**Background**

University and national laboratories need a miniature piezo motor linear stage to position small lenses, fibres and samples in optical instruments. They buy by framework tender and keep the instruments for many years, so upkeep falls to their own technicians. Two stages are often bolted together crosswise as an XY pair.

**Goals**

- Travel 15 mm at 10 mm/s.
- Positioning accuracy 2 µm either way at 20 °C.
- Carry 50 g with the travel level, or lift 12 g with it upright. Moving force 0.196 N.
- Hold 2.5 N along the travel with the power off. A technician must be able to restore this force with hand tools.
- Survive a careless 10 N push on the table anywhere in the travel, and payload screws tightened to 0.1 N·m.

**Constraints**

- Volume: 300 a year.
- Height at most 10 mm and width at most 33 mm over everything. Length swept by the whole travel at most 55 mm.
- Mass at most 15 g.
- Clean indoor laboratory, 0 to 50 °C.
- Fixings lie on a 9 mm square. Two ISO 4762 M1.6 screws on one diagonal, fitted from above, hold the stage down. The payload face has M1.6 threads on the other diagonal and two M2 threads 9 mm apart on the centre line along the travel. Payload screws enter 2 to 3 mm.
- A separate controller, fed with 5 V DC, drives the stage. The stage ends at one connector.
- The maker is an instrument firm with machining, sheet work, casting, plastics and rubber moulding, printing, finishing and electronics assembly. It buys sensors, ceramics, optics, bearings, connectors, flexible circuits and fasteners from trade suppliers.

## Design

**What the table has to do**

The upright lift sets the drive. I expect about 5.4 g of moving parts, so 12 g of payload makes 17.4 g, or 0.17 N against the 0.196 N asked for. Level, the guides carry 55 g, about 0.54 N. The hardest loads come from hands: 10 N on an overhanging edge and 0.1 N·m from a screwdriver. Delicate motor parts should see neither.

**Letting the motor be the guide**

One choice is a piezo plate motor pressing on a hard strip, with separate ball guides. Two guides about 6 mm wide take 12 of the 33 mm, and the fixing pattern with its screw heads takes another 12. Under 9 mm is left for motor, preload and encoder.

Instead I use inertia motors. A piezo disc bows and shakes a rod along its axis. A slow stroke carries the table and a fast return slips under it. The rod can also be the guide, so the separate guides go.

A single central rod would run under the payload threads and still need a second guide against roll. Two rods 20 mm apart leave the middle free, and both drive.

**Stacking a disc into the height**

The disc fixes the height: 1 mm clear below, 7 mm of disc, 0.5 mm gap and 0.5 mm of table above make 9 mm. An 8 mm disc in the same stack would use the whole 10 mm.

Each disc is a 0.3 mm phosphor bronze shim between two 6.5 × 0.2 mm ceramics, with a 1.5 × 30 mm carbon fibre rod bonded to its back. At 50 kHz and 0.2 µm a cycle the table moves 10 mm/s; that step is an estimate to be tested.

**Rods held in rubber**

A rigid seat would stop the rod shaking lengthwise. Each rod therefore sits in two NBR bushes, 0.15 mm tight on the rod and in 3.2 mm bores. The bores are reamed in line, so the rods centre themselves. The price is that the table gives a little under an off-centre load.

**One clamp to drive, guide and brake**

A leaf spring under each rod presses it up into stainless liners in the table. Each spring gives 3.2 N. With an assumed friction coefficient of 0.18, the V, the flat and the two spring toes slip at (1.41 + 1 + 2) × 0.18 × 3.2 = 2.5 N. That friction is also the brake, with no power.

The spring is 0.3 mm phosphor bronze, rolled spring-hard. Its 3.6 mm wide upright carries 6 × 3.2 × 4.15 / (3.6 × 0.3²) = 246 MPa. It is bent 2.5° beyond its seated shape, which gives 0.18 mm of deflection at the rod. Slots let it slide 0.2 mm up or down to set the force.

Two V liners would fight any error in rod spacing. The right rod gets a V with two lands, and the left rod bears on two flats and may drift sideways.

**Keeping hands off the motors**

Two rails on the base, 1.6 mm wide, stand 0.15 mm below the table. A push lands on them. A pad under the table lies between them with 0.15 mm each side and takes screwdriver torque. At the end of travel 20.4 mm of the pad's straight sides still overlaps the rails, so 0.1 N·m makes 4.9 N at each contact. A long pin through each carriage block runs in a groove in the rail and stops the table lifting after 0.15 mm.

The worst push is on the front edge with the table fully forward. The edge is 10.6 mm ahead of the rails and the pins are 5.9 mm behind their ends, so the pins hold 10 × 10.6 / 5.9 = 18 N. From a corner, one pin may take most of it. The table dips 0.28 mm over the discs, where its smallest upright gap is 0.34 mm. But the pad passes only 0.30 mm above the right motor's front lead and the left motor's rear lead. The 0.02 mm and 0.06 mm left are within the errors of machining and assembly, so the pad must be relieved over both. The springs then rise to about 246 × 0.33 / 0.18 = 450 MPa, which is why their strip is spring-hard.

**Reading position without a moving wire**

An encoder head on the table would drag a cable against a 0.196 N drive. I put the glass scale under the table and the reflective head on the base, 0.75 mm apart. With 318 lines an inch, 16-fold interpolation and four edges a cycle, a count is 25.4 / 318 / 64 = 1.25 µm. An index mark at mid-travel gives the home position.

**Base and table from solid**

At 300 a year, milling from 6061-T6 bar needs no dies and gives the bores, grooves and threads directly. Base and table come to about 10 g in aluminium; in steel they would be about 29 g, nearly twice the limit. Both are anodised. Most inside corners are 1.6 mm radius for a 3 mm cutter.

The end walls stand 23.4 mm apart. Less the 8.2 mm carriage blocks, that is 15.2 mm: the travel and 0.1 mm over at each end. The blocks stop on the walls while the clamps slip.

Liners, shims and springs are laser-cut from 0.3 mm strip. The bushes, 1,200 a year with a flange and a boss, are compression moulded.

**Bought parts and wiring**

Ceramics, rods, flex leads, encoder head, scale, connectors, pins and M1.4 screws are bought. The flex leads are 0.05 mm thick, so they stiffen the discs only a little. They are soldered to a small board on the base's nose. Four wires run from it through a channel in the front wall to a plug under the encoder board. One eight-way JST SH socket faces backward and carries everything. The rear electrodes are at 0 V, because the carbon rods conduct and touch the table's liners.

**Building and servicing it**

Both boards go into the base first, then the front bushes. Each motor slides in from the front until its disc meets the bush's boss. The rear bushes follow over the rod tails, and the leads are soldered. The table, with liners and scale bonded in, comes down on the rods. Each spring comes in low from the side, rises against its rod, and is pinned and screwed.

To restore the holding force, a technician loosens two screws a side and slides the spring. Springs can be replaced. Liners are bonded and motors soldered, so those go back to the maker. That falls short of upkeep by the buyer's own technicians: both must be made exchangeable, or the buyer asked to allow returns.

**Check against the brief**

- Travel 15 mm: met, 15.2 mm between stops; reading at the ends is to be tested.
- Speed 10 mm/s and moving force 0.196 N: to be tested.
- Accuracy 2 µm at 20 °C: to be tested. The count is 1.25 µm. At the ends of the 15 mm the scale runs only 1.0 mm past the head's centre. It mirrors light from the emitter's window, which reaches 0.4 mm from that centre, to the detector's, which reaches 1.2 mm, so the light meets it at most (0.4 + 1.2) / 2 = 0.8 mm out. That leaves only 0.2 mm, so reading there needs proving.
- 50 g level: to be tested, with the tilt from the rubber bushes.
- 12 g upright: 0.196 N lifts 20 g, less 5.4 g leaves 14.6 g. Met if the moving force is proved.
- Holding 2.5 N: calculated with no margin on an assumed friction, so it is set on each stage and to be tested. So is the bushes' grip on the rods, which must hold up to 1.4 N a rod.
- Restoring it with hand tools: met, by a screwdriver and 0.2 mm of slide against 0.18 mm of spring deflection.
- Many years of use: not shown. Wear of rods and liners needs a life test.
- Upkeep by the buyer's technicians: met for the springs, but not for liners and motors until they are made exchangeable or returns are allowed.
- 10 N push and 0.1 N·m: loads work out, but the push stays open until the pad is relieved over the two leads; to be tested.
- Height 9 mm of 10, width 29.8 mm of 33 over the screw heads, swept length 48.2 mm of 55: met.
- Mass: met, about 12 g of 15 g.
- 0 to 50 °C: to be tested. At 50 °C the scale's own growth uses up most of the 2 µm.
- Fixings: met, on the 9 mm square, with 3.2 mm holes in the table for 3.14 mm screw heads. In an XY pair, M1.6 × 5 screws pass 2.5 mm of base and enter 2.5 mm. The upper stage leaves about 38 g of payload.
- 5 V and one connector: met for the encoder. The controller must raise 5 V to ±30 V pulses for the motors.
- 300 a year: met, with no long-run tooling.

The sides are open and unsealed, so the stage suits clean rooms only. The table is 0.5 mm thick over the discs and the base 0.7 mm under the connectors. Both serve the low height. Over its 3 mm groove, a 3 mm strip of the table takes 10 N at (10 × 3 / 4) / (3 × 0.5² / 6) = 60 MPa, against a yield of 276 MPa. The base's floor rests on its mounting.

design.py (build123d, millimetres) builds the pieces and their assembly, and ends with product, the parts list, where each made piece names the folder of its shop programs. Its other words: bodies: what moves as one, the first standing still; joins: how the copies of a body hold; joints: a tree, each at 0 in the pose drawn; flexible: thin and springy; stops: copies that meet at the end of a range; cables: drawn only; order: each copy with the way it comes from, and how far; show: about six seconds of the product at work; carries: the load of its use; yearly: how many are made in a year; spec: the ratings, loads, sizes and flows of such a product; drives: what moves each axis; tools: tool points with their payload.

FILE: design.py
from math import radians, sqrt, tan

from build123d import *


# Layout: y runs along the rods, away from the discs; heights count from the mounting face.
WIDTH = 28
HEIGHT = 9
ROD_X, ROD_Z = 10, 4.5
ROD_D, ROD_L = 1.5, 30
STROKE = 15
OVERTRAVEL = 0.1  # at each end
END = STROKE / 2 + OVERTRAVEL
POSE = 0.6
GRID = 4.5  # half the square of the fixing holes
EDGE = 0.15  # edge break
GUARD = 0.15  # the table runs this clear of the base's rails, which stop it downward, upward and sideways

# Threads: major diameter, pitch, tap drill
M1_4, M1_6, M2 = (1.4, 0.3, 1.1), (1.6, 0.35, 1.25), (2, 0.4, 1.6)

# Miniature M1.4 pan screws and dowel pins (ISO 2338)
HEAD_D, HEAD_H = 2.5, 0.6
SIDE_SCREW_L, BOARD_SCREW_L = 2, 3
PIN_D, PIN_L = 1, 3
KEEPER_L = 7  # the lower side pin runs on through the carriage into the rail's groove
PIN_HOLE, PIN_MOUTH = 1.05, 1.3  # room for low-strength retaining compound, and a lead-in

# Friction clamp
LINER_T, LINER_BEND, LINER_WING = 0.3, 0.5, 2  # strip, inside radius and flank of the V liner
LINER_L, LINER_LAND, LINER_WINDOW = 8, 2.5, 1.2  # the rod bears on a land at each end
FLAT_LINER_W = 1.9
LINER_BOND = 0.05  # the line of epoxy between each liner and its groove
SPRING_T, SPRING_BEND = 0.3, 0.6
SPRING_W, SPRING_TOP, SPRING_FOOT, SPRING_R = 8, 8.5, 3.6, 0.2
LEG_W, LEG_SLOPE = 3.6, 18  # the spring's leg rises from its heel under the carriage
TOE_W, KNEE, TOE_TIP = 1.8, 0.9, 1.3  # its level toe presses the rod into the liners
TAPER_FROM, TAPER_TO = 3, 1.2
SPRING_FREE = 2.5  # degrees of overbend: 3.2 N on the rod at 250 MPa, and 500 MPa at most when the keepers stop the table
SPRING_SET = 0.2  # the spring slides this far up or down in its slots to set that force
SIDE_SCREW_Y, SIDE_SCREW_Z, SCREW_SLOT_W = 2.5, 6, 1.7
NOTCH_Z, PIN_SLOT_W = 7.9, 1.2
SIDE_PIN_PROUD = 0.2

# Table, in one piece with its carriage
TABLE_L, TABLE_T, TABLE_R = 33, 1.5, 1
UNDERSIDE = HEIGHT - TABLE_T
ACCESS_D = 3.2  # passes the head of an ISO 4762 M1.6 screw, 3.14 at most
RELIEF_W, RELIEF_TOP = 4.6, 8.3
RELIEF_END = -6.5
CROWN_FROM, CROWN_W, CROWN_TOP = -15, 3, 8.5  # deeper over the disc's crown, which the overhang would meet when pressed down
BLOCK_L, BLOCK_Z = 8.2, 4.6
BLOCK_X = 8.4  # the blocks' inner faces
PAD_X, PAD_Y, PAD_Z = 6.45, 15.5, 6.7  # thickens the threads, carries the scale and keys the table between the rails
SEAT_X, SEAT_W, SEAT_Z = -1.15, 3.2, 6.9  # the scale lies against this groove's right wall
VEE_TOP = ROD_Z + (ROD_D / 2 + LINER_T + LINER_BOND) * sqrt(2)
GROOVE_W, GROOVE_TOP = 2.1, ROD_Z + ROD_D / 2 + LINER_T + LINER_BOND
SIDE_TAP_DEPTH, SIDE_DRILL_DEPTH = 2.15, 2.6
SIDE_PIN_DEPTH = PIN_L - SPRING_T - SIDE_PIN_PROUD
CORNER = 1.6  # inside corners, left by a 3 mm cutter

# Encoder and its board
SCALE_W, SCALE_L, SCALE_T = 1.6, 17, 0.5
SENSOR_X, SENSOR_Y, SENSOR_W, SENSOR_H = SEAT_X - SCALE_W / 2, 1.8, 4, 1
READ_GAP = 0.75  # the sensor reads from 0.5 to 1
BOARD_TOP = SEAT_Z - SCALE_T - READ_GAP - SENSOR_H
BOARD_X, BOARD_FRONT, BOARD_BACK, BOARD_T, BOARD_R = 6.3, -6.7, 15.8, 0.8, 0.5
BOARD_NOTCH_W, BOARD_HOLE = 3.4, 1.6
BOARD_SCREWS = [(4.3, 1.2), (4.3, 7.8), (-4.3, 7.8)]

# JST SH sockets and plug, 1 mm pitch; the sockets hang under the board, with their live pads clear of the plinth
SOCKET_L, SOCKET_H, SOCKET_DEPTH, SOCKET_AXIS = 4.25, 2.9, 3, 1.5
SOCKET_WAYS, SOCKET_Y = 8, 15.1
MOTOR_WAYS, MOTOR_SOCKET_X, MOTOR_SOCKET_Y = 4, 1.2, -6
PLUG_L, PLUG_H = 2, 2.7  # what stands out of the socket

# Base
FLOOR, WALL_T, WALL_H, BASE_R = 1.5, 1.8, 5.6, 0.6
INNER = BLOCK_L / 2 + END
OUTER = INNER + WALL_T
RAIL_IN, RAIL_OUT, RAIL_Z = PAD_X + GUARD, BLOCK_X - 0.2, UNDERSIDE - GUARD
TOWER_X = 12.3  # the end walls stand as high as the rails round the rods' bores
NOOK_D = 2  # clears the corners between rails and end walls for the blocks
KEEPER_X, KEEPER_TOP, KEEPER_W = 7.3, SIDE_SCREW_Z + PIN_D / 2 + GUARD, 1.5  # the groove's floor, upper flank and width
KEEPER_Y, KEEPER_RUNOUT = END + 0.6, 3
BORE_D, BORE_MOUTH = 3.2, 3.7  # seats of the bushes, reamed in line
PLINTH_Z, PLINTH_FRONT, PLINTH_BACK = BOARD_TOP - BOARD_T, -0.1, 9.2
BAY_X, BAY_Z, WELL_W = 5.6, 0.7, 7.2  # room for the sockets and the plug
WIREWAY_W = 4.4
NOSE_X, NOSE_Z = 5, 2.7
UNDERCUT_X, UNDERCUT = 7.4, 0.6
MOUNT_D, MOUNT_SEAT_D, MOUNT_Z = 1.8, 3.4, 2.5  # for ISO 4762 M1.6 screws
NOSE_PIN_X, NOSE_PIN_PROUD = 3.75, 0.6

# Motors
SHIM_D, SHIM_T = 7, 0.3
CERAMIC_D, CERAMIC_T = 6.5, 0.2
DISC_T = SHIM_T + 2 * CERAMIC_T
FLEX_T, FLEX_BEND = 0.05, 0.5  # the leads are polyimide flex from a flex house; a tab stiffens the disc under it by a tenth
ARM_IN, ARM_OUT = 1.15, 1.9  # edges of a lead's arm, from the line between the discs
TAB_FROM, TAB_TO, TAB_EDGE, TAB_RIM = -2.45, 1.45, -0.4, 3.35
JOG_FROM, JOG_TO = -3.8, -5.4
BUSH_L, BUSH_SQUEEZE = 1.4, 0.15  # drawn this much tight on rod and bore, so the rod centres itself
FLANGE_W, FLANGE_FOOT, FLANGE_R, FLANGE_T = 5.9, 2, 0.4, 0.8
FLANGE_TOP, FLANGE_CROWN = 2, 2.2
BOSS_D, BOSS_TIP = 3.3, 2.2  # the disc is pushed home against the boss

MOTOR_BOARD_W, MOTOR_BOARD_H, MOTOR_BOARD_T, MOTOR_BOARD_HOLE = 12, 3.7, 0.4, 1.2
EAR_H, EAR_FROM, EAR_TO = 2, 3.7, 4.9  # its ends narrow between the leads' arms
MOTOR_FACE = -15.2
NOSE_Y = MOTOR_FACE + MOTOR_BOARD_T
NOSE_PIN_DEPTH = PIN_L - MOTOR_BOARD_T - NOSE_PIN_PROUD
BOSS_H = -MOTOR_FACE + FLEX_T - OUTER - FLANGE_T
LAND_X, LAND_Z, LAND_L, LAND_W = 1.65, 0.75, 2.4, 1.2
BEAD_H = 0.4  # solder on each land
WIRE_D, WIRE_X, LEAD_TIP = 0.5, 0.9, 1.4  # each wire ends in a plated hole in its land, beside the lead's tip

MOUNT_HOLES = [(-GRID, -GRID), (GRID, GRID)]
M1_6_HOLES = [(GRID, -GRID), (-GRID, GRID)]
M2_HOLES = [(0, -GRID), (0, GRID)]
SIDE_SCREWS = [(-SIDE_SCREW_Y, SIDE_SCREW_Z), (SIDE_SCREW_Y, SIDE_SCREW_Z)]
SIDE_PIN, KEEPER_PIN = (0, NOTCH_Z), (0, SIDE_SCREW_Z)
ON_Z = (Align.CENTER, Align.CENTER, Align.MIN)


def rounded(corners):
    """A face from corners (x, y, radius)."""
    with BuildSketch(mode=Mode.PRIVATE) as outline:
        with BuildLine():
            Polyline([c[:2] for c in corners], close=True)
        make_face()
        for x, y, radius in corners:
            if radius:
                fillet(outline.vertices().sort_by_distance((x, y))[0], radius)
    return outline.sketch


def strip(middle, thickness, radius):
    """The section of a bent strip, from the corners of its middle line and its inside radius."""
    points = [Vector(p) for p in middle]
    normals = [(b - a).normalized().rotate(Axis.Z, 90) for a, b in zip(points, points[1:])]
    sides = []
    for side in (1, -1):
        corners = []
        for point, before, after in zip(points, normals[:1] + normals, normals + normals[-1:]):
            at = point + (before + after) * (side * thickness / 2 / (1 + before.dot(after)))
            turn = side * before.cross(after).Z
            corners.append((at.X, at.Y, 0 if abs(turn) < 1e-6 else radius if turn > 0 else radius + thickness))
        sides += corners[::side]
    return rounded(sides)


def base_outline():
    right = [(NOSE_X, NOSE_Y, 0), (NOSE_X - OUTER - NOSE_Y, -OUTER, CORNER), (WIDTH / 2, -OUTER, BASE_R), (WIDTH / 2, OUTER, BASE_R)]
    return right + [(-x, y, r) for x, y, r in reversed(right)]


def make_base():
    with BuildPart() as base:
        extrude(rounded(base_outline()), RAIL_Z, dir=(0, 0, 1))
        # A channel for each carriage block, outside the rails
        with BuildSketch(Plane.XY.offset(FLOOR)):
            with GridLocations(2 * RAIL_OUT + WIDTH, 0, 2, 1):
                Rectangle(WIDTH, 2 * INNER)
            with GridLocations(2 * BLOCK_X, 2 * INNER - NOOK_D, 2, 2):
                Circle(NOOK_D / 2)
        extrude(amount=HEIGHT, mode=Mode.SUBTRACT)
        # The corner posts, and the lane for the pad and the payload's screws, stand lower than the rails
        with BuildSketch(Plane.XZ):
            Polygon((TOWER_X, RAIL_Z), (TOWER_X, WALL_H), (WIDTH / 2 - EDGE, WALL_H), (WIDTH / 2, WALL_H - EDGE), (WIDTH / 2, RAIL_Z), align=None)
            Polygon((0, RAIL_Z), (0, WALL_H), (RAIL_IN, WALL_H), (RAIL_IN, RAIL_Z - EDGE), (RAIL_IN + EDGE, RAIL_Z), align=None)
            mirror(about=Plane.YZ)
        extrude(amount=TABLE_L / 2, both=True, mode=Mode.SUBTRACT)
        # Keeper grooves
        with BuildSketch(Plane.XY.offset(KEEPER_TOP)):
            with GridLocations(2 * (KEEPER_X + KEEPER_RUNOUT), 0, 2, 1):
                SlotCenterToCenter(2 * KEEPER_Y, 2 * KEEPER_RUNOUT, rotation=90)
        extrude(amount=-KEEPER_W, mode=Mode.SUBTRACT)
        # Plinth of the encoder board, a ledge and a well for the motors' plug in front of it, and the socket's bay behind
        for z, x, width, front, back in ((PLINTH_Z, 0, 2 * RAIL_IN, -INNER, TABLE_L), (MOUNT_Z, 0, 2 * RAIL_IN, -INNER, PLINTH_FRONT),
                                         (BAY_Z, MOTOR_SOCKET_X, WELL_W, -INNER, PLINTH_FRONT), (BAY_Z, 0, 2 * BAY_X, PLINTH_BACK, TABLE_L)):
            with BuildSketch(Plane.XY.offset(z)):
                with Locations((x, front)):
                    RectangleRounded(width, back - front, CORNER, align=(Align.CENTER, Align.MIN))
            extrude(amount=WALL_H - z, mode=Mode.SUBTRACT)
        # Wire way
        with Locations((0, -OUTER, MOUNT_Z)):
            Box(WIREWAY_W, OUTER, WALL_H, align=ON_Z, mode=Mode.SUBTRACT)
        # The nose overhangs the mounting face
        with BuildSketch():
            with Locations((0, UNDERCUT - OUTER)):
                RectangleRounded(2 * UNDERCUT_X, OUTER, CORNER, align=(Align.CENTER, Align.MAX))
        extrude(amount=NOSE_Z, mode=Mode.SUBTRACT)
        with Locations(Plane.XZ.offset(-NOSE_Y)), Locations((-NOSE_PIN_X, ROD_Z), (NOSE_PIN_X, ROD_Z)):
            CounterSinkHole(PIN_HOLE / 2, PIN_MOUTH / 2, NOSE_PIN_DEPTH, counter_sink_angle=90)
        # Seats of the bushes
        with Locations(*BUSHES):
            CounterSinkHole(BORE_D / 2, BORE_MOUTH / 2, WALL_T, counter_sink_angle=90)
        # Fixing holes and the board's threads
        with Locations(Plane.XY.offset(MOUNT_Z)), Locations(*MOUNT_HOLES):
            Cylinder(MOUNT_SEAT_D / 2, PLINTH_Z - MOUNT_Z, align=ON_Z, mode=Mode.SUBTRACT)
            Hole(MOUNT_D / 2)
        with Locations(Plane.XY.offset(PLINTH_Z)), Locations(*BOARD_SCREWS):
            Hole(M1_4[0] / 2)
    return base.part


def side_plane(side):
    """The table's right (1) or left (-1) side face: x along the rods, y up, z outward."""
    return Plane((side * WIDTH / 2, 0, 0), x_dir=(0, side, 0), z_dir=(side, 0, 0))


def make_table():
    with BuildPart() as table:
        with BuildSketch(Plane.XY.offset(UNDERSIDE)):
            RectangleRounded(WIDTH, TABLE_L, TABLE_R)
        extrude(amount=TABLE_T)
        chamfer(table.edges().group_by(Axis.Z)[-1], EDGE)
        # Pad, with the scale's seat
        with BuildSketch(Plane.XY.offset(PAD_Z)):
            RectangleRounded(2 * PAD_X, 2 * PAD_Y, TABLE_R)
        extrude(amount=UNDERSIDE - PAD_Z)
        with Locations((SEAT_X, 0, PAD_Z)):
            Box(SEAT_W, TABLE_L, SEAT_Z - PAD_Z, align=(Align.MAX, Align.CENTER, Align.MIN), mode=Mode.SUBTRACT)
        # Carriage blocks
        with Locations((0, 0, BLOCK_Z)), GridLocations(WIDTH / 2 + BLOCK_X, 0, 2, 1):
            Box(WIDTH / 2 - BLOCK_X, BLOCK_L, UNDERSIDE - BLOCK_Z, align=ON_Z)
        # A V over the right rod and a flat groove over the left
        with BuildSketch(Plane.XZ):
            depth = VEE_TOP - BLOCK_Z
            Polygon((ROD_X - depth, BLOCK_Z), (ROD_X + depth, BLOCK_Z), (ROD_X, VEE_TOP), align=None)
            with Locations((-ROD_X, BLOCK_Z)):
                Rectangle(GROOVE_W, GROOVE_TOP - BLOCK_Z, align=(Align.CENTER, Align.MIN))
        extrude(amount=BLOCK_L / 2, both=True, mode=Mode.SUBTRACT)
        # Reliefs over the discs
        with BuildSketch(Plane.XY.offset(UNDERSIDE)):
            with Locations((-ROD_X, RELIEF_END), (ROD_X, RELIEF_END)):
                RectangleRounded(RELIEF_W, TABLE_L, CORNER, align=(Align.CENTER, Align.MAX))
        extrude(amount=RELIEF_TOP - UNDERSIDE, mode=Mode.SUBTRACT)
        with BuildSketch(Plane.XY.offset(RELIEF_TOP)):
            with Locations((0, (CROWN_FROM + RELIEF_END) / 2)), GridLocations(2 * ROD_X, 0, 2, 1):
                SlotOverall(RELIEF_END - CROWN_FROM, CROWN_W, rotation=90)
        extrude(amount=CROWN_TOP - RELIEF_TOP, mode=Mode.SUBTRACT)
        # Payload face: M2 and M1.6 threads (ISO 261) for screws that enter 2 to 3 deep, and two holes down to the base's fixings
        with Locations(Plane.XY.offset(HEIGHT)):
            with Locations(*MOUNT_HOLES):
                Hole(ACCESS_D / 2)
            with Locations(*M2_HOLES):
                Hole(M2[0] / 2)
            with Locations(*M1_6_HOLES):
                Hole(M1_6[0] / 2)
        # Threads and pin holes for the springs
        with Locations(side_plane(1), side_plane(-1)):
            with Locations(*SIDE_SCREWS):
                Hole(M1_4[0] / 2, SIDE_TAP_DEPTH)
                Hole(M1_4[2] / 2, SIDE_DRILL_DEPTH)
            for place, depth in ((SIDE_PIN, SIDE_PIN_DEPTH), (KEEPER_PIN, WIDTH / 2 - BLOCK_X)):
                with Locations(place):
                    CounterSinkHole(PIN_HOLE / 2, PIN_MOUTH / 2, depth, counter_sink_angle=90)
    return table.part


def spring_line():
    """The spring's middle line about the rod's axis, x outward: down the carriage's side, up to the knee, and level under the rod."""
    side, toe = WIDTH / 2 - ROD_X + SPRING_T / 2, -(ROD_D + SPRING_T) / 2
    return [(side, SPRING_TOP - ROD_Z), (side, toe - (side - KNEE) * tan(radians(LEG_SLOPE))), (KNEE, toe), (-TOE_TIP, toe)]


def leg_outline():
    """The leg seen from above: it tapers between its two bends, so that it is evenly stressed."""
    half = [(WIDTH / 2 - ROD_X + 2 * SPRING_T, LEG_W / 2), (TAPER_FROM, LEG_W / 2), (TAPER_TO, TOE_W / 2), (-TOE_TIP, TOE_W / 2)]
    return half + [(x, -y) for x, y in reversed(half)]


def make_clamp_spring():
    with BuildPart() as spring:
        extrude(Plane.XZ * strip(spring_line(), SPRING_T, SPRING_BEND), LEG_W / 2, both=True)
        with BuildSketch():
            Polygon(*leg_outline(), align=None)
        extrude(amount=HEIGHT, both=True, mode=Mode.INTERSECT)
        # The plate slides on two pins and is screwed to the carriage
        face = Plane.YZ.offset(WIDTH / 2 - ROD_X)
        with BuildSketch(face):
            with Locations((0, SPRING_FOOT - ROD_Z)):
                RectangleRounded(SPRING_W, SPRING_TOP - SPRING_FOOT, SPRING_R, align=(Align.CENTER, Align.MIN))
        extrude(amount=SPRING_T)
        with BuildSketch(face):
            with Locations((0, SIDE_SCREW_Z - ROD_Z)):
                SlotCenterToCenter(2 * SPRING_SET, PIN_SLOT_W, rotation=90)
                with GridLocations(2 * SIDE_SCREW_Y, 0, 2, 1):
                    SlotCenterToCenter(2 * SPRING_SET, SCREW_SLOT_W, rotation=90)
            with Locations((0, SPRING_TOP - ROD_Z)):
                SlotCenterToCenter(2 * (SPRING_TOP - NOTCH_Z + SPRING_SET), PIN_SLOT_W, rotation=90)
        extrude(amount=SPRING_T, mode=Mode.SUBTRACT)
    return spring.part


def vee_line():
    """The middle line of a 90 degree V under the rod, about the rod's axis; it is fitted upside down."""
    apex, reach = -(ROD_D + LINER_T) / sqrt(2), LINER_WING / sqrt(2)
    return [(reach, apex + reach), (0, apex), (-reach, apex + reach)]


def make_v_liner():
    with BuildPart() as liner:
        extrude(Plane.XZ * strip(vee_line(), LINER_T, LINER_BEND), LINER_L / 2, both=True)
        # A window through the bend leaves two lands, and lets the keeper pin pass
        with BuildSketch(Plane.XZ):
            with Locations(vee_line()[1]):
                Rectangle(2 * LINER_WINDOW, 2 * LINER_WINDOW, rotation=45)
        extrude(amount=LINER_L / 2 - LINER_LAND, both=True, mode=Mode.SUBTRACT)
    return liner.part


def make_flat_liner():  # one on each side of the keeper pin
    with BuildPart() as liner:
        Box(FLAT_LINER_W, LINER_LAND, LINER_T, align=ON_Z)
    return liner.part


def make_disc_shim():
    with BuildPart() as shim:
        Cylinder(SHIM_D / 2, SHIM_T, align=ON_Z)
    return shim.part


def make_piezo_ceramic():
    with BuildPart() as ceramic:
        Cylinder(CERAMIC_D / 2, CERAMIC_T, align=ON_Z)
    return ceramic.part


def make_drive_rod():
    with BuildPart() as rod:
        Cylinder(ROD_D / 2, ROD_L, align=ON_Z)
        chamfer(rod.edges().sort_by(Axis.Z)[0], 0.3)
    return rod.part


def make_rod_bush():
    """The rod's axis is z; the flange bears on the wall at z = 0."""
    half, outer, bore = FLANGE_W / 2, (BORE_D + BUSH_SQUEEZE) / 2, (ROD_D - BUSH_SQUEEZE) / 2
    with BuildPart() as bush:
        Cylinder(outer, BUSH_L, align=(Align.CENTER, Align.CENTER, Align.MAX))
        chamfer(bush.edges().sort_by(Axis.Z)[0], 0.2)
        flange = [(-half, -FLANGE_FOOT, FLANGE_R), (half, -FLANGE_FOOT, FLANGE_R), (half, FLANGE_TOP, FLANGE_CROWN), (-half, FLANGE_TOP, FLANGE_CROWN)]
        extrude(rounded(flange), FLANGE_T, dir=(0, 0, 1))
        with Locations((0, 0, FLANGE_T)):
            Cone(BOSS_D / 2, BOSS_TIP / 2, BOSS_H, align=ON_Z)
        # The bore has a lead-in at each end
        with Locations((0, 0, FLANGE_T + BOSS_H), Location((0, 0, -BUSH_L), (180, 0, 0))):
            CounterSinkHole(bore, bore + 0.2, counter_sink_angle=90)
    return bush.part


def lead_outline(front):
    """A lead seen along its rod: solder land, arm round the pin, and tab on the electrode. The rear tab stays clear of the rod."""
    tip, heel = LEAD_TIP - ROD_X, LAND_X + LAND_L / 2 - ROD_X
    low, high = LAND_Z - LAND_W / 2 + 0.1, LAND_Z + LAND_W / 2 - 0.1
    knee = NOSE_PIN_X - ROD_X
    tab = [(TAB_FROM, ARM_IN, 0.5), (TAB_FROM, TAB_EDGE, 0.4), (TAB_TO, TAB_EDGE, 0.4)] if front else [(TAB_TO, ARM_IN, 0.4)]
    corners = [(tip, low, 0.2), (heel, low, 0.3), (knee, ARM_IN, 0.8), *tab, (TAB_TO, TAB_RIM - 0.3, 0.5), (-0.5, TAB_RIM + 0.1, 2.5),
               (JOG_FROM + 0.4, ARM_OUT, 0.8), (knee, ARM_OUT, 0.8), (heel, high, 0.8), (tip, high, 0.2)]
    return corners if front else [(x, -y, r) for x, y, r in reversed(corners)]


def front_lead_line():
    """The front lead's middle line: it steps down from the disc's face to the motor board."""
    low, high = FLEX_T / 2, 1.5 * FLEX_T + DISC_T
    return [(SHIM_D / 2, high), (JOG_FROM, high), (JOG_TO, low), (-ROD_X, low)]


def make_front_lead():
    with BuildPart() as lead:
        extrude(Plane.XZ * strip(front_lead_line(), FLEX_T, FLEX_BEND), SHIM_D, both=True)
        extrude(rounded(lead_outline(True)), 2 * DISC_T, both=True, mode=Mode.INTERSECT)
    return lead.part


def make_rear_lead():
    with BuildPart() as lead:
        extrude(rounded(lead_outline(False)), FLEX_T, dir=(0, 0, 1))
    return lead.part


def make_solder_bead():  # the preform is drawn as it lies once melted
    with BuildPart() as bead:
        with BuildSketch():
            RectangleRounded(LAND_L - 0.1, LAND_W, 0.45)
        extrude(amount=BEAD_H)
        fillet(bead.edges().group_by(Axis.Z)[-1], 0.35)
    return bead.part


def motor_board_outline():
    upper = [(EAR_FROM, MOTOR_BOARD_H / 2, BOARD_R), (EAR_TO, EAR_H / 2, BOARD_R), (MOTOR_BOARD_W / 2, EAR_H / 2, BOARD_R)]
    right = upper + [(x, -y, r) for x, y, r in reversed(upper)]
    return right + [(-x, -y, r) for x, y, r in right]


def make_motor_board():
    with BuildPart() as board:
        extrude(rounded(motor_board_outline()), MOTOR_BOARD_T, dir=(0, 0, 1))
        with GridLocations(2 * NOSE_PIN_X, 0, 2, 1):
            Hole(MOTOR_BOARD_HOLE / 2)
    return board.part


def encoder_board_outline():
    """Notched round the base's fixing screws."""
    near, far = GRID - BOARD_NOTCH_W / 2, GRID + BOARD_NOTCH_W / 2
    return [(BOARD_X, BOARD_FRONT, BOARD_R), (BOARD_X, near, 0), (near, near, 1.5), (near, far, 1.5), (BOARD_X, far, 0),
            (BOARD_X, BOARD_BACK, BOARD_R), (-BOARD_X, BOARD_BACK, BOARD_R), (-BOARD_X, -near, BOARD_R), (-near, -near, 1.5), (-near, BOARD_FRONT, BOARD_R)]


def make_encoder_board():
    with BuildPart() as board:
        extrude(rounded(encoder_board_outline()), BOARD_T, dir=(0, 0, 1))
        with Locations(*BOARD_SCREWS):
            Hole(BOARD_HOLE / 2)
    return board.part


def make_encoder_head():
    with BuildPart() as head:
        Box(SENSOR_W, SENSOR_W, SENSOR_H, align=ON_Z)
        # Windows of the emitter and the detector
        with BuildSketch(Plane.XY.offset(SENSOR_H)):
            with Locations((-1, 0)):
                Circle(0.4)
            with Locations((0.7, 0)):
                Rectangle(1.2, 2.4)
        extrude(amount=-0.1, mode=Mode.SUBTRACT)
    return head.part


def make_encoder_scale():
    with BuildPart() as scale_strip:
        Box(SCALE_W, SCALE_L, SCALE_T, align=ON_Z)
    return scale_strip.part


def socket_mouth(ways):
    """The opening of an SH socket, with its key ways."""
    with BuildSketch(mode=Mode.PRIVATE) as mouth:
        with Locations((0, SOCKET_AXIS)):
            Rectangle(ways + 0.4, 2)
        with Locations((0, 1)):
            Rectangle(ways + 1.2, 0.7)
    return Plane.XZ * mouth.sketch


def socket_pins(ways, thickness=0.2):
    with BuildSketch(mode=Mode.PRIVATE) as pins:
        with Locations((0, 1.7)), GridLocations(1, 0, ways, 1):
            Rectangle(thickness, 0.6)
    return Plane.XZ.offset(SOCKET_DEPTH) * pins.sketch


def sh_socket(ways):
    """Its mouth is at y = 0, and faces +y."""
    with BuildPart() as socket:
        Box(ways + 2, SOCKET_L, SOCKET_H, align=(Align.CENTER, Align.MAX, Align.MIN))
        extrude(socket_mouth(ways), SOCKET_DEPTH, mode=Mode.SUBTRACT)
        extrude(socket_pins(ways), -2.2)
    return socket.part


def make_socket():  # takes a JST SHR-08V-S plug
    return sh_socket(SOCKET_WAYS)


def make_motor_socket():
    return sh_socket(MOTOR_WAYS)


def make_motor_plug():
    with BuildPart() as plug:
        with Locations((0, 0, SOCKET_AXIS)):
            Box(MOTOR_WAYS + 1, PLUG_L, PLUG_H, align=(Align.CENTER, Align.MIN, Align.CENTER))
        extrude(socket_mouth(MOTOR_WAYS), SOCKET_DEPTH)
        # Its contacts pinch the socket's blades
        extrude(socket_pins(MOTOR_WAYS, 0.17), -2.3, mode=Mode.SUBTRACT)
    return plug.part


def dowel(length):
    with BuildPart() as pin:
        Cylinder(PIN_D / 2, length, align=ON_Z)
        chamfer(pin.edges().filter_by(GeomType.CIRCLE), 0.1)
    return pin.part


def make_pin():
    return dowel(PIN_L)


def make_keeper_pin():
    return dowel(KEEPER_L)


def pan_screw(length):
    with BuildPart() as screw:
        Cylinder(HEAD_D / 2, HEAD_H, align=ON_Z)
        fillet(screw.edges().sort_by(Axis.Z)[-1], 0.3)
        Cylinder(M1_4[0] / 2, length, align=(Align.CENTER, Align.CENTER, Align.MAX))
        chamfer(screw.edges().sort_by(Axis.Z)[0], 0.15)
        # Cross recess, size 0
        with BuildSketch(Plane.XZ, Plane.YZ):
            Polygon((-0.2, -0.1), (0.2, -0.1), (0.75, HEAD_H), (-0.75, HEAD_H), align=None)
        extrude(amount=0.17, both=True, mode=Mode.SUBTRACT)
    return screw.part


def make_side_screw():
    return pan_screw(SIDE_SCREW_L)


def make_board_screw():
    return pan_screw(BOARD_SCREW_L)


# Places. Pairs run right, then left; the left motor is the right one turned half a turn about the stage's middle line.
TABLE_AT = Pos(0, POSE, 0)
FACE_AT = Pos(0, MOTOR_FACE, ROD_Z) * Rot(90, 0, 0)
MOTORS = [FACE_AT * Rot(0, 0, turn) * Pos(ROD_X, 0, 0) for turn in (0, 180)]
# The left clamp repeats the right one
CLAMPS = [TABLE_AT * Rot(0, 0, turn) * Pos(ROD_X, 0, ROD_Z) for turn in (0, 180)]
SIDES = [TABLE_AT * side_plane(side).location * Pos(0, 0, SPRING_T) for side in (1, -1)]
BUSHES = [Pos(side * ROD_X, end * OUTER, ROD_Z) * Rot(0, 0, 90 + 90 * end) * Rot(90, 0, 0) for side in (1, -1) for end in (-1, 1)]
MOTOR_SOCKET_AT = Pos(MOTOR_SOCKET_X, MOTOR_SOCKET_Y, PLINTH_Z) * Rot(180, 0, 0)

if __name__ == "__main__":
    ceramic, shim, rod, bush = make_piezo_ceramic(), make_disc_shim(), make_drive_rod(), make_rod_bush()
    front_lead, rear_lead, bead = make_front_lead(), make_rear_lead(), make_solder_bead()
    spring, flat_liner, pin, keeper = make_clamp_spring(), make_flat_liner(), make_pin(), make_keeper_pin()
    side_screw, board_screw = make_side_screw(), make_board_screw()
    assembly = Compound(children=[
        Location() * make_base(),  # Base-1
        *[at * bush for at in BUSHES],  # Rod bush
        Pos(0, 0, PLINTH_Z) * make_encoder_board(),  # Encoder board-1
        Pos(SENSOR_X, SENSOR_Y, BOARD_TOP) * make_encoder_head(),  # Encoder head-1
        Pos(0, SOCKET_Y, PLINTH_Z) * Rot(0, 180, 0) * make_socket(),  # Socket-1
        MOTOR_SOCKET_AT * make_motor_socket(),  # Motor socket-1
        MOTOR_SOCKET_AT * make_motor_plug(),  # Motor plug-1
        *[Pos(x, y, BOARD_TOP) * board_screw for x, y in BOARD_SCREWS],  # Board screw
        FACE_AT * Pos(0, 0, -MOTOR_BOARD_T) * make_motor_board(),  # Motor board-1
        *[FACE_AT * Pos(side * NOSE_PIN_X, 0, NOSE_PIN_PROUD - PIN_L) * pin for side in (1, -1)],  # Pin
        *[at * Pos(0, 0, FLEX_T - ROD_L) * rod for at in MOTORS],  # Drive rod
        *[at * Pos(0, 0, FLEX_T + CERAMIC_T) * shim for at in MOTORS],  # Disc shim
        *[at * Pos(0, 0, FLEX_T + z) * ceramic for at in MOTORS for z in (CERAMIC_T + SHIM_T, 0)],  # Piezo ceramic
        *[at * front_lead for at in MOTORS],  # Front lead
        *[at * rear_lead for at in MOTORS],  # Rear lead
        *[at * Pos(LAND_X - ROD_X, z, FLEX_T) * bead for at in MOTORS for z in (LAND_Z, -LAND_Z)],  # Solder bead
        TABLE_AT * make_table(),  # Table-1
        CLAMPS[0] * Rot(0, 180, 0) * make_v_liner(),  # V liner-1
        *[CLAMPS[1] * Pos(0, end * (LINER_L - LINER_LAND) / 2, ROD_D / 2) * flat_liner for end in (1, -1)],  # Flat liner
        TABLE_AT * Pos(SENSOR_X, SENSOR_Y, SEAT_Z - SCALE_T) * make_encoder_scale(),  # Encoder scale-1
        *[at * spring for at in CLAMPS],  # Clamp spring
        *[at * Pos(*SIDE_PIN, SIDE_PIN_PROUD - PIN_L) * pin for at in SIDES],  # Pin
        *[at * Pos(*KEEPER_PIN, SIDE_PIN_PROUD - KEEPER_L) * keeper for at in SIDES],  # Keeper pin
        *[at * Pos(y, z, 0) * side_screw for at in SIDES for y, z in SIDE_SCREWS],  # Side screw
    ])


def thread(size, start, end, male=False):
    return {"male": male, "d": size[0], "pitch": size[1], "from": list(start), "to": list(end)}


def motor_steps(n):
    """Laminating motor n in its jig."""
    front, back = {"from": [0, -1, 0], "travel": 5}, {"from": [0, 1, 0], "travel": 5}
    return {"group": f"motor {n}", "steps": [
        {"put": [f"Disc shim-{n}"]},
        {"put": [f"Piezo ceramic-{2 * n - 1}"], **front},
        {"put": [f"Piezo ceramic-{2 * n}"], **back},
        {"put": [f"Front lead-{n}"], **front},
        {"put": [f"Rear lead-{n}"], **back},
        {"put": [f"Drive rod-{n}"], **back}]}


def clamp_steps(n, side):
    """Spring n comes in low and rises against the rod. One flat pusher drives both pins, until the short one bottoms.
    The spring is then slid up in its slots until it presses with 3.2 N, and screwed down; the table slips at 2.5 N.
    To change a spring, take its two screws out and swing its foot outward, off the pins; pliers then draw the keeper pin."""
    outside = {"from": [side, 0, 0], "travel": KEEPER_L + 1}
    return [
        {"put": [f"Clamp spring-{n}"], "path": [[0, 0, -0.5], [side * 10, 0, 0]]},
        {"put": [f"Pin-{n + 2}", f"Keeper pin-{n}"], **outside},
        {"put": [f"Side screw-{2 * n - 1}", f"Side screw-{2 * n}"], **outside}]


def motor_wire(side, up):
    """From a hole in the motor board, through the wire way, to the plug: the upper wires take its inner ways."""
    way = MOTOR_SOCKET_X + side * (0.5 if up > 0 else 1.5)
    points = [*[[side * WIRE_X, y, ROD_Z + up * LAND_Z] for y in (NOSE_Y, -INNER - WIRE_D)], [way, MOTOR_SOCKET_Y - PLUG_L, PLINTH_Z - SOCKET_AXIS]]
    return {"d": WIRE_D, "finish": "red plastic" if side == up else "black plastic", "through": [["base", point, [0, 1, 0]] for point in points]}


def copies(name, first, last):
    return [f"{name}-{n}" for n in range(first, last + 1)]


ABOVE, BELOW, AHEAD, BEHIND = ({"from": way, "travel": 10} for way in ([0, 0, 1], [0, 0, -1], [0, -1, 0], [0, 1, 0]))

product = {
    "name": "Piezo linear stage, 15 mm travel",
    "yearly": 300,
    "pieces": {
        "Base": {"folder": "base", "material": "aluminium 6061-T6", "finish": "anodised aluminium",
                 "threads": [thread(M1_4, (x, y, PLINTH_Z), (x, y, 0)) for x, y in BOARD_SCREWS]},
        "Table": {"folder": "table", "material": "aluminium 6061-T6", "finish": "anodised aluminium",
                  "threads": [thread(size, (x, y, HEIGHT), (x, y, SEAT_Z)) for size, holes in ((M2, M2_HOLES), (M1_6, M1_6_HOLES)) for x, y in holes]
                  + [thread(M1_4, (side * WIDTH / 2, y, z), (side * (WIDTH / 2 - SIDE_TAP_DEPTH), y, z)) for side in (1, -1) for y, z in SIDE_SCREWS]},
        "Clamp spring": {"folder": "clamp_spring", "material": "phosphor bronze", "finish": "copper", "flexible": True},
        "V liner": {"folder": "v_liner", "material": "stainless steel 304", "finish": "polished stainless steel"},
        "Flat liner": {"folder": "flat_liner", "material": "stainless steel 304", "finish": "polished stainless steel"},
        "Disc shim": {"folder": "disc_shim", "material": "phosphor bronze", "finish": "bronze"},
        "Rod bush": {"folder": "rod_bush", "material": "rubber NBR", "finish": "black rubber"},
        "Motor board": {"folder": "motor_board", "material": "FR4", "finish": "#f0a028 plastic"},
        "Encoder board": {"folder": "encoder_board", "material": "FR4", "finish": "green plastic"},
        "Piezo ceramic": {"bought": "piezo motor ceramic, silvered PZT disc 6.5 x 0.2, 35 V", "material": "ceramic", "finish": "#dccfbc plastic", "grams": 0.05},
        "Drive rod": {"bought": "piezo motor rod, ground carbon fibre 1.5 x 30", "material": "carbon fibre", "finish": "black plastic", "grams": 0.08},
        "Front lead": {"bought": "polyimide flex circuit lead, stepped, 12 micron copper under coverlay, tinned land, 50 V 0.5 A", "finish": "#7c623c plastic", "grams": 0.003},
        "Rear lead": {"bought": "polyimide flex circuit lead, flat, 12 micron copper under coverlay, tinned land, 50 V 0.5 A", "finish": "#b47a2a plastic", "grams": 0.002},
        "Solder bead": {"bought": "solder preform Sn42Bi58", "material": "tin", "finish": "tin", "grams": 0.008},
        "Encoder head": {"bought": "reflective optical encoder sensor, AEDR-87xx class, A, B and index, 318 lines an inch, 16 x interpolation, 5 V 30 mA",
                         "finish": "black plastic", "grams": 0.04},
        "Encoder scale": {"bought": "reflective encoder scale 17 x 1.6 x 0.5, chrome on glass, 318 lines an inch, index mark in the middle",
                          "material": "glass", "finish": "chrome", "grams": 0.03},
        "Socket": {"bought": "JST SM08B-SRSS-TB connector, 8 ways, 50 V 1 A", "material": "PA6", "finish": "white plastic", "grams": 0.15},
        "Motor socket": {"bought": "JST SM04B-SRSS-TB connector, 4 ways, 50 V 1 A", "material": "PA6", "finish": "white plastic", "grams": 0.09},
        "Motor plug": {"bought": "JST SHR-04V-S plug with four crimped AWG 32 wires, 50 V 0.5 A", "material": "PA6", "finish": "white plastic", "grams": 0.05},
        "Pin": {"bought": "ISO2338 1x3", "material": "stainless steel 304", "finish": "stainless steel"},
        "Keeper pin": {"bought": "ISO2338 1x7", "material": "stainless steel 304", "finish": "stainless steel"},
        "Side screw": {"bought": "miniature cross-recess pan head screw M1.4x2 with locking patch", "material": "stainless steel 304", "finish": "stainless steel", "grams": 0.05,
                       "threads": [thread(M1_4, (0, 0, 0), (0, 0, -SIDE_SCREW_L), male=True)]},
        "Board screw": {"bought": "miniature cross-recess pan head screw M1.4x3 with locking patch", "material": "stainless steel 304", "finish": "stainless steel", "grams": 0.06,
                        "threads": [thread(M1_4, (0, 0, 0), (0, 0, -BOARD_SCREW_L), male=True)]},
    },
    "bodies": {
        "base": ["Base-1"],
        "table": ["Table-1", "V liner-1", *copies("Flat liner", 1, 2), "Encoder scale-1", *copies("Clamp spring", 1, 2),
                  *copies("Pin", 3, 4), *copies("Keeper pin", 1, 2), *copies("Side screw", 1, 4)],
    },
    "joins": [
        # The bushes grip their rods dry, and let them shake lengthwise. A drop of soft adhesive on a rod's tail, in the rear bush's mouth, keeps it from creeping.
        *[[bush, "Base-1", "press"] for bush in copies("Rod bush", 1, 4)],
        *[[f"Drive rod-{n}", bush, "press"] for n in (1, 2) for bush in copies("Rod bush", 2 * n - 1, 2 * n)],
        # The two ceramics are poled against each other and lie in series through the shim
        *[[ceramic, f"Disc shim-{n}", "glue"] for n in (1, 2) for ceramic in copies("Piezo ceramic", 2 * n - 1, 2 * n)],
        # The rear electrode is the return, at 0 V, so the conducting rod brings no voltage to the table
        *[[f"Drive rod-{n}", f"Piezo ceramic-{2 * n}", "glue"] for n in (1, 2)],
        # Silver-filled epoxy on the electrodes, low-melting solder on the board
        *[[f"{lead}-{n}", f"Piezo ceramic-{2 * n - k}", "glue"] for n in (1, 2) for lead, k in (("Front lead", 1), ("Rear lead", 0))],
        *[[f"{lead}-{n}", "Motor board-1", "solder"] for n in (1, 2) for lead in ("Front lead", "Rear lead")],
        *[[f"Solder bead-{2 * n - k}", f"{lead}-{n}", "solder"] for n in (1, 2) for lead, k in (("Front lead", 1), ("Rear lead", 0))],
        ["Motor board-1", "Base-1", "glue"],
        *[[pin, "Base-1", "glue"] for pin in copies("Pin", 1, 2)],
        *[[part, "Encoder board-1", "solder"] for part in ("Encoder head-1", "Socket-1", "Motor socket-1")],
        ["Motor plug-1", "Motor socket-1", "press"],
        *[[part, "Table-1", "glue"] for part in ("V liner-1", *copies("Flat liner", 1, 2), "Encoder scale-1", *copies("Pin", 3, 4), *copies("Keeper pin", 1, 2))],
    ],
    "joints": [{"name": "travel", "type": "slide", "on": "base", "moves": "table", "at": [ROD_X, POSE, ROD_Z], "axis": [0, 1, 0], "range": [-END - POSE, END - POSE]}],
    "stops": [{"joint": "travel", "at": end * END - POSE, "between": ["Table-1", "Base-1"]} for end in (-1, 1)],
    # Both motors run in phase: 0.2 micron a cycle at 50 kHz. Their friction clamps are the brake, and hold 2.5 N without power.
    # The right rod and its liner are named for both motors, and the forces are those of the pair
    "drives": [{"joint": "travel", "by": ["Drive rod-1", "V liner-1"], "rated": 0.196, "peak": 0.196, "speed": 10, "brake": True}],
    # Anywhere in the stroke the rails take an overload after 0.15: a push on their tops, a pull through the keeper pins, a screwdriver's torque through the pad.
    "tools": [{"on": "Table-1", "at": [0, POSE, HEIGHT], "payload_kg": 0.05}],
    # The controller is a unit of its own on 5 V DC, 0.6 A; all lines end at the socket (J1, 50 V and 1 A a way).
    # Motor rail, from the controller's converter: pulses of +30 and -30 V against ground at 50 kHz, 0.01 A mean and 0.5 A peak a motor.
    #   Right motor: half bridge 1, J1.8, encoder board, motor plug, red wire, motor board, front lead.
    #   Left motor: half bridge 2, J1.6, and on in the same way.
    #   Both rear leads return through the black wires to J1.7, which is ground in the controller.
    # Encoder rail, from the controller: 5 V, 30 mA on J1.1, ground on J1.5; A, B and index go to its counter on J1.4, J1.3 and J1.2.
    # A count is 1.25 microns, for an accuracy of 2 either way. After power-up the table seeks the index, at mid-stroke, and zeroes there.
    # The controller's stop disables both bridges; the clamps then hold the table. No wire moves.
    "cables": [motor_wire(side, up) for side in (1, -1) for up in (1, -1)],
    "order": [
        {"put": ["Base-1"]},
        # On the bench the plug's wires are soldered into the motor board and plugged in. Both boards then come down together,
        # and the wires drop into the open wire way. The plug can later be drawn forward in its well.
        {"group": "encoder", "steps": [{"put": ["Encoder board-1"]}, {"put": ["Encoder head-1"], **ABOVE}, {"put": ["Socket-1", "Motor socket-1"], **BELOW},
                                       {"put": ["Motor plug-1"], **AHEAD}]},
        {"put": ["@encoder", "Motor board-1"], **ABOVE},
        {"put": copies("Board screw", 1, 3), **ABOVE},
        {"put": copies("Pin", 1, 2), **AHEAD},
        {"put": ["Rod bush-1", "Rod bush-3"], **AHEAD},
        motor_steps(1),
        {"put": ["@motor 1"], "from": [0, -1, 0], "travel": ROD_L + 2},
        motor_steps(2),
        {"put": ["@motor 2"], "from": [0, -1, 0], "travel": ROD_L + 2},
        {"put": ["Rod bush-2", "Rod bush-4"], **BEHIND},  # over the rods' tails, while a pad backs the middle of each disc
        *[{"put": [bead], **AHEAD} for bead in copies("Solder bead", 1, 4)],
        # While their epoxy cures, the liners lie on two gauge rods in a jig that holds the table at its height.
        {"group": "table", "steps": [{"put": ["Table-1"]}, {"put": ["V liner-1", *copies("Flat liner", 1, 2), "Encoder scale-1"], **BELOW}]},
        {"put": ["@table"], **ABOVE},
        *clamp_steps(1, 1),
        *clamp_steps(2, -1),
    ],
    "show": [
        {"move": {"travel": STROKE / 2 - POSE}, "seconds": 0.7, "steady": True},
        {"move": {"travel": -STROKE / 2 - POSE}, "seconds": 1.5, "steady": True},
        *[{"move": {"travel": STROKE * k / 3 - STROKE / 2 - POSE}, "seconds": 0.9} for k in (1, 2, 3)],
        {"move": {"travel": 0}, "seconds": 0.9, "steady": True},
    ],
    "carries": [{"on": ["Table-1"], "newtons": 2.5}],
    "spec": {"size": [WIDTH + 2 * (SPRING_T + HEAD_H), TABLE_L, HEIGHT], "grams": 12, "volts": 5,
             "mates": [["Table-1", "M2"], ["Table-1", "M1.6"]]},
}
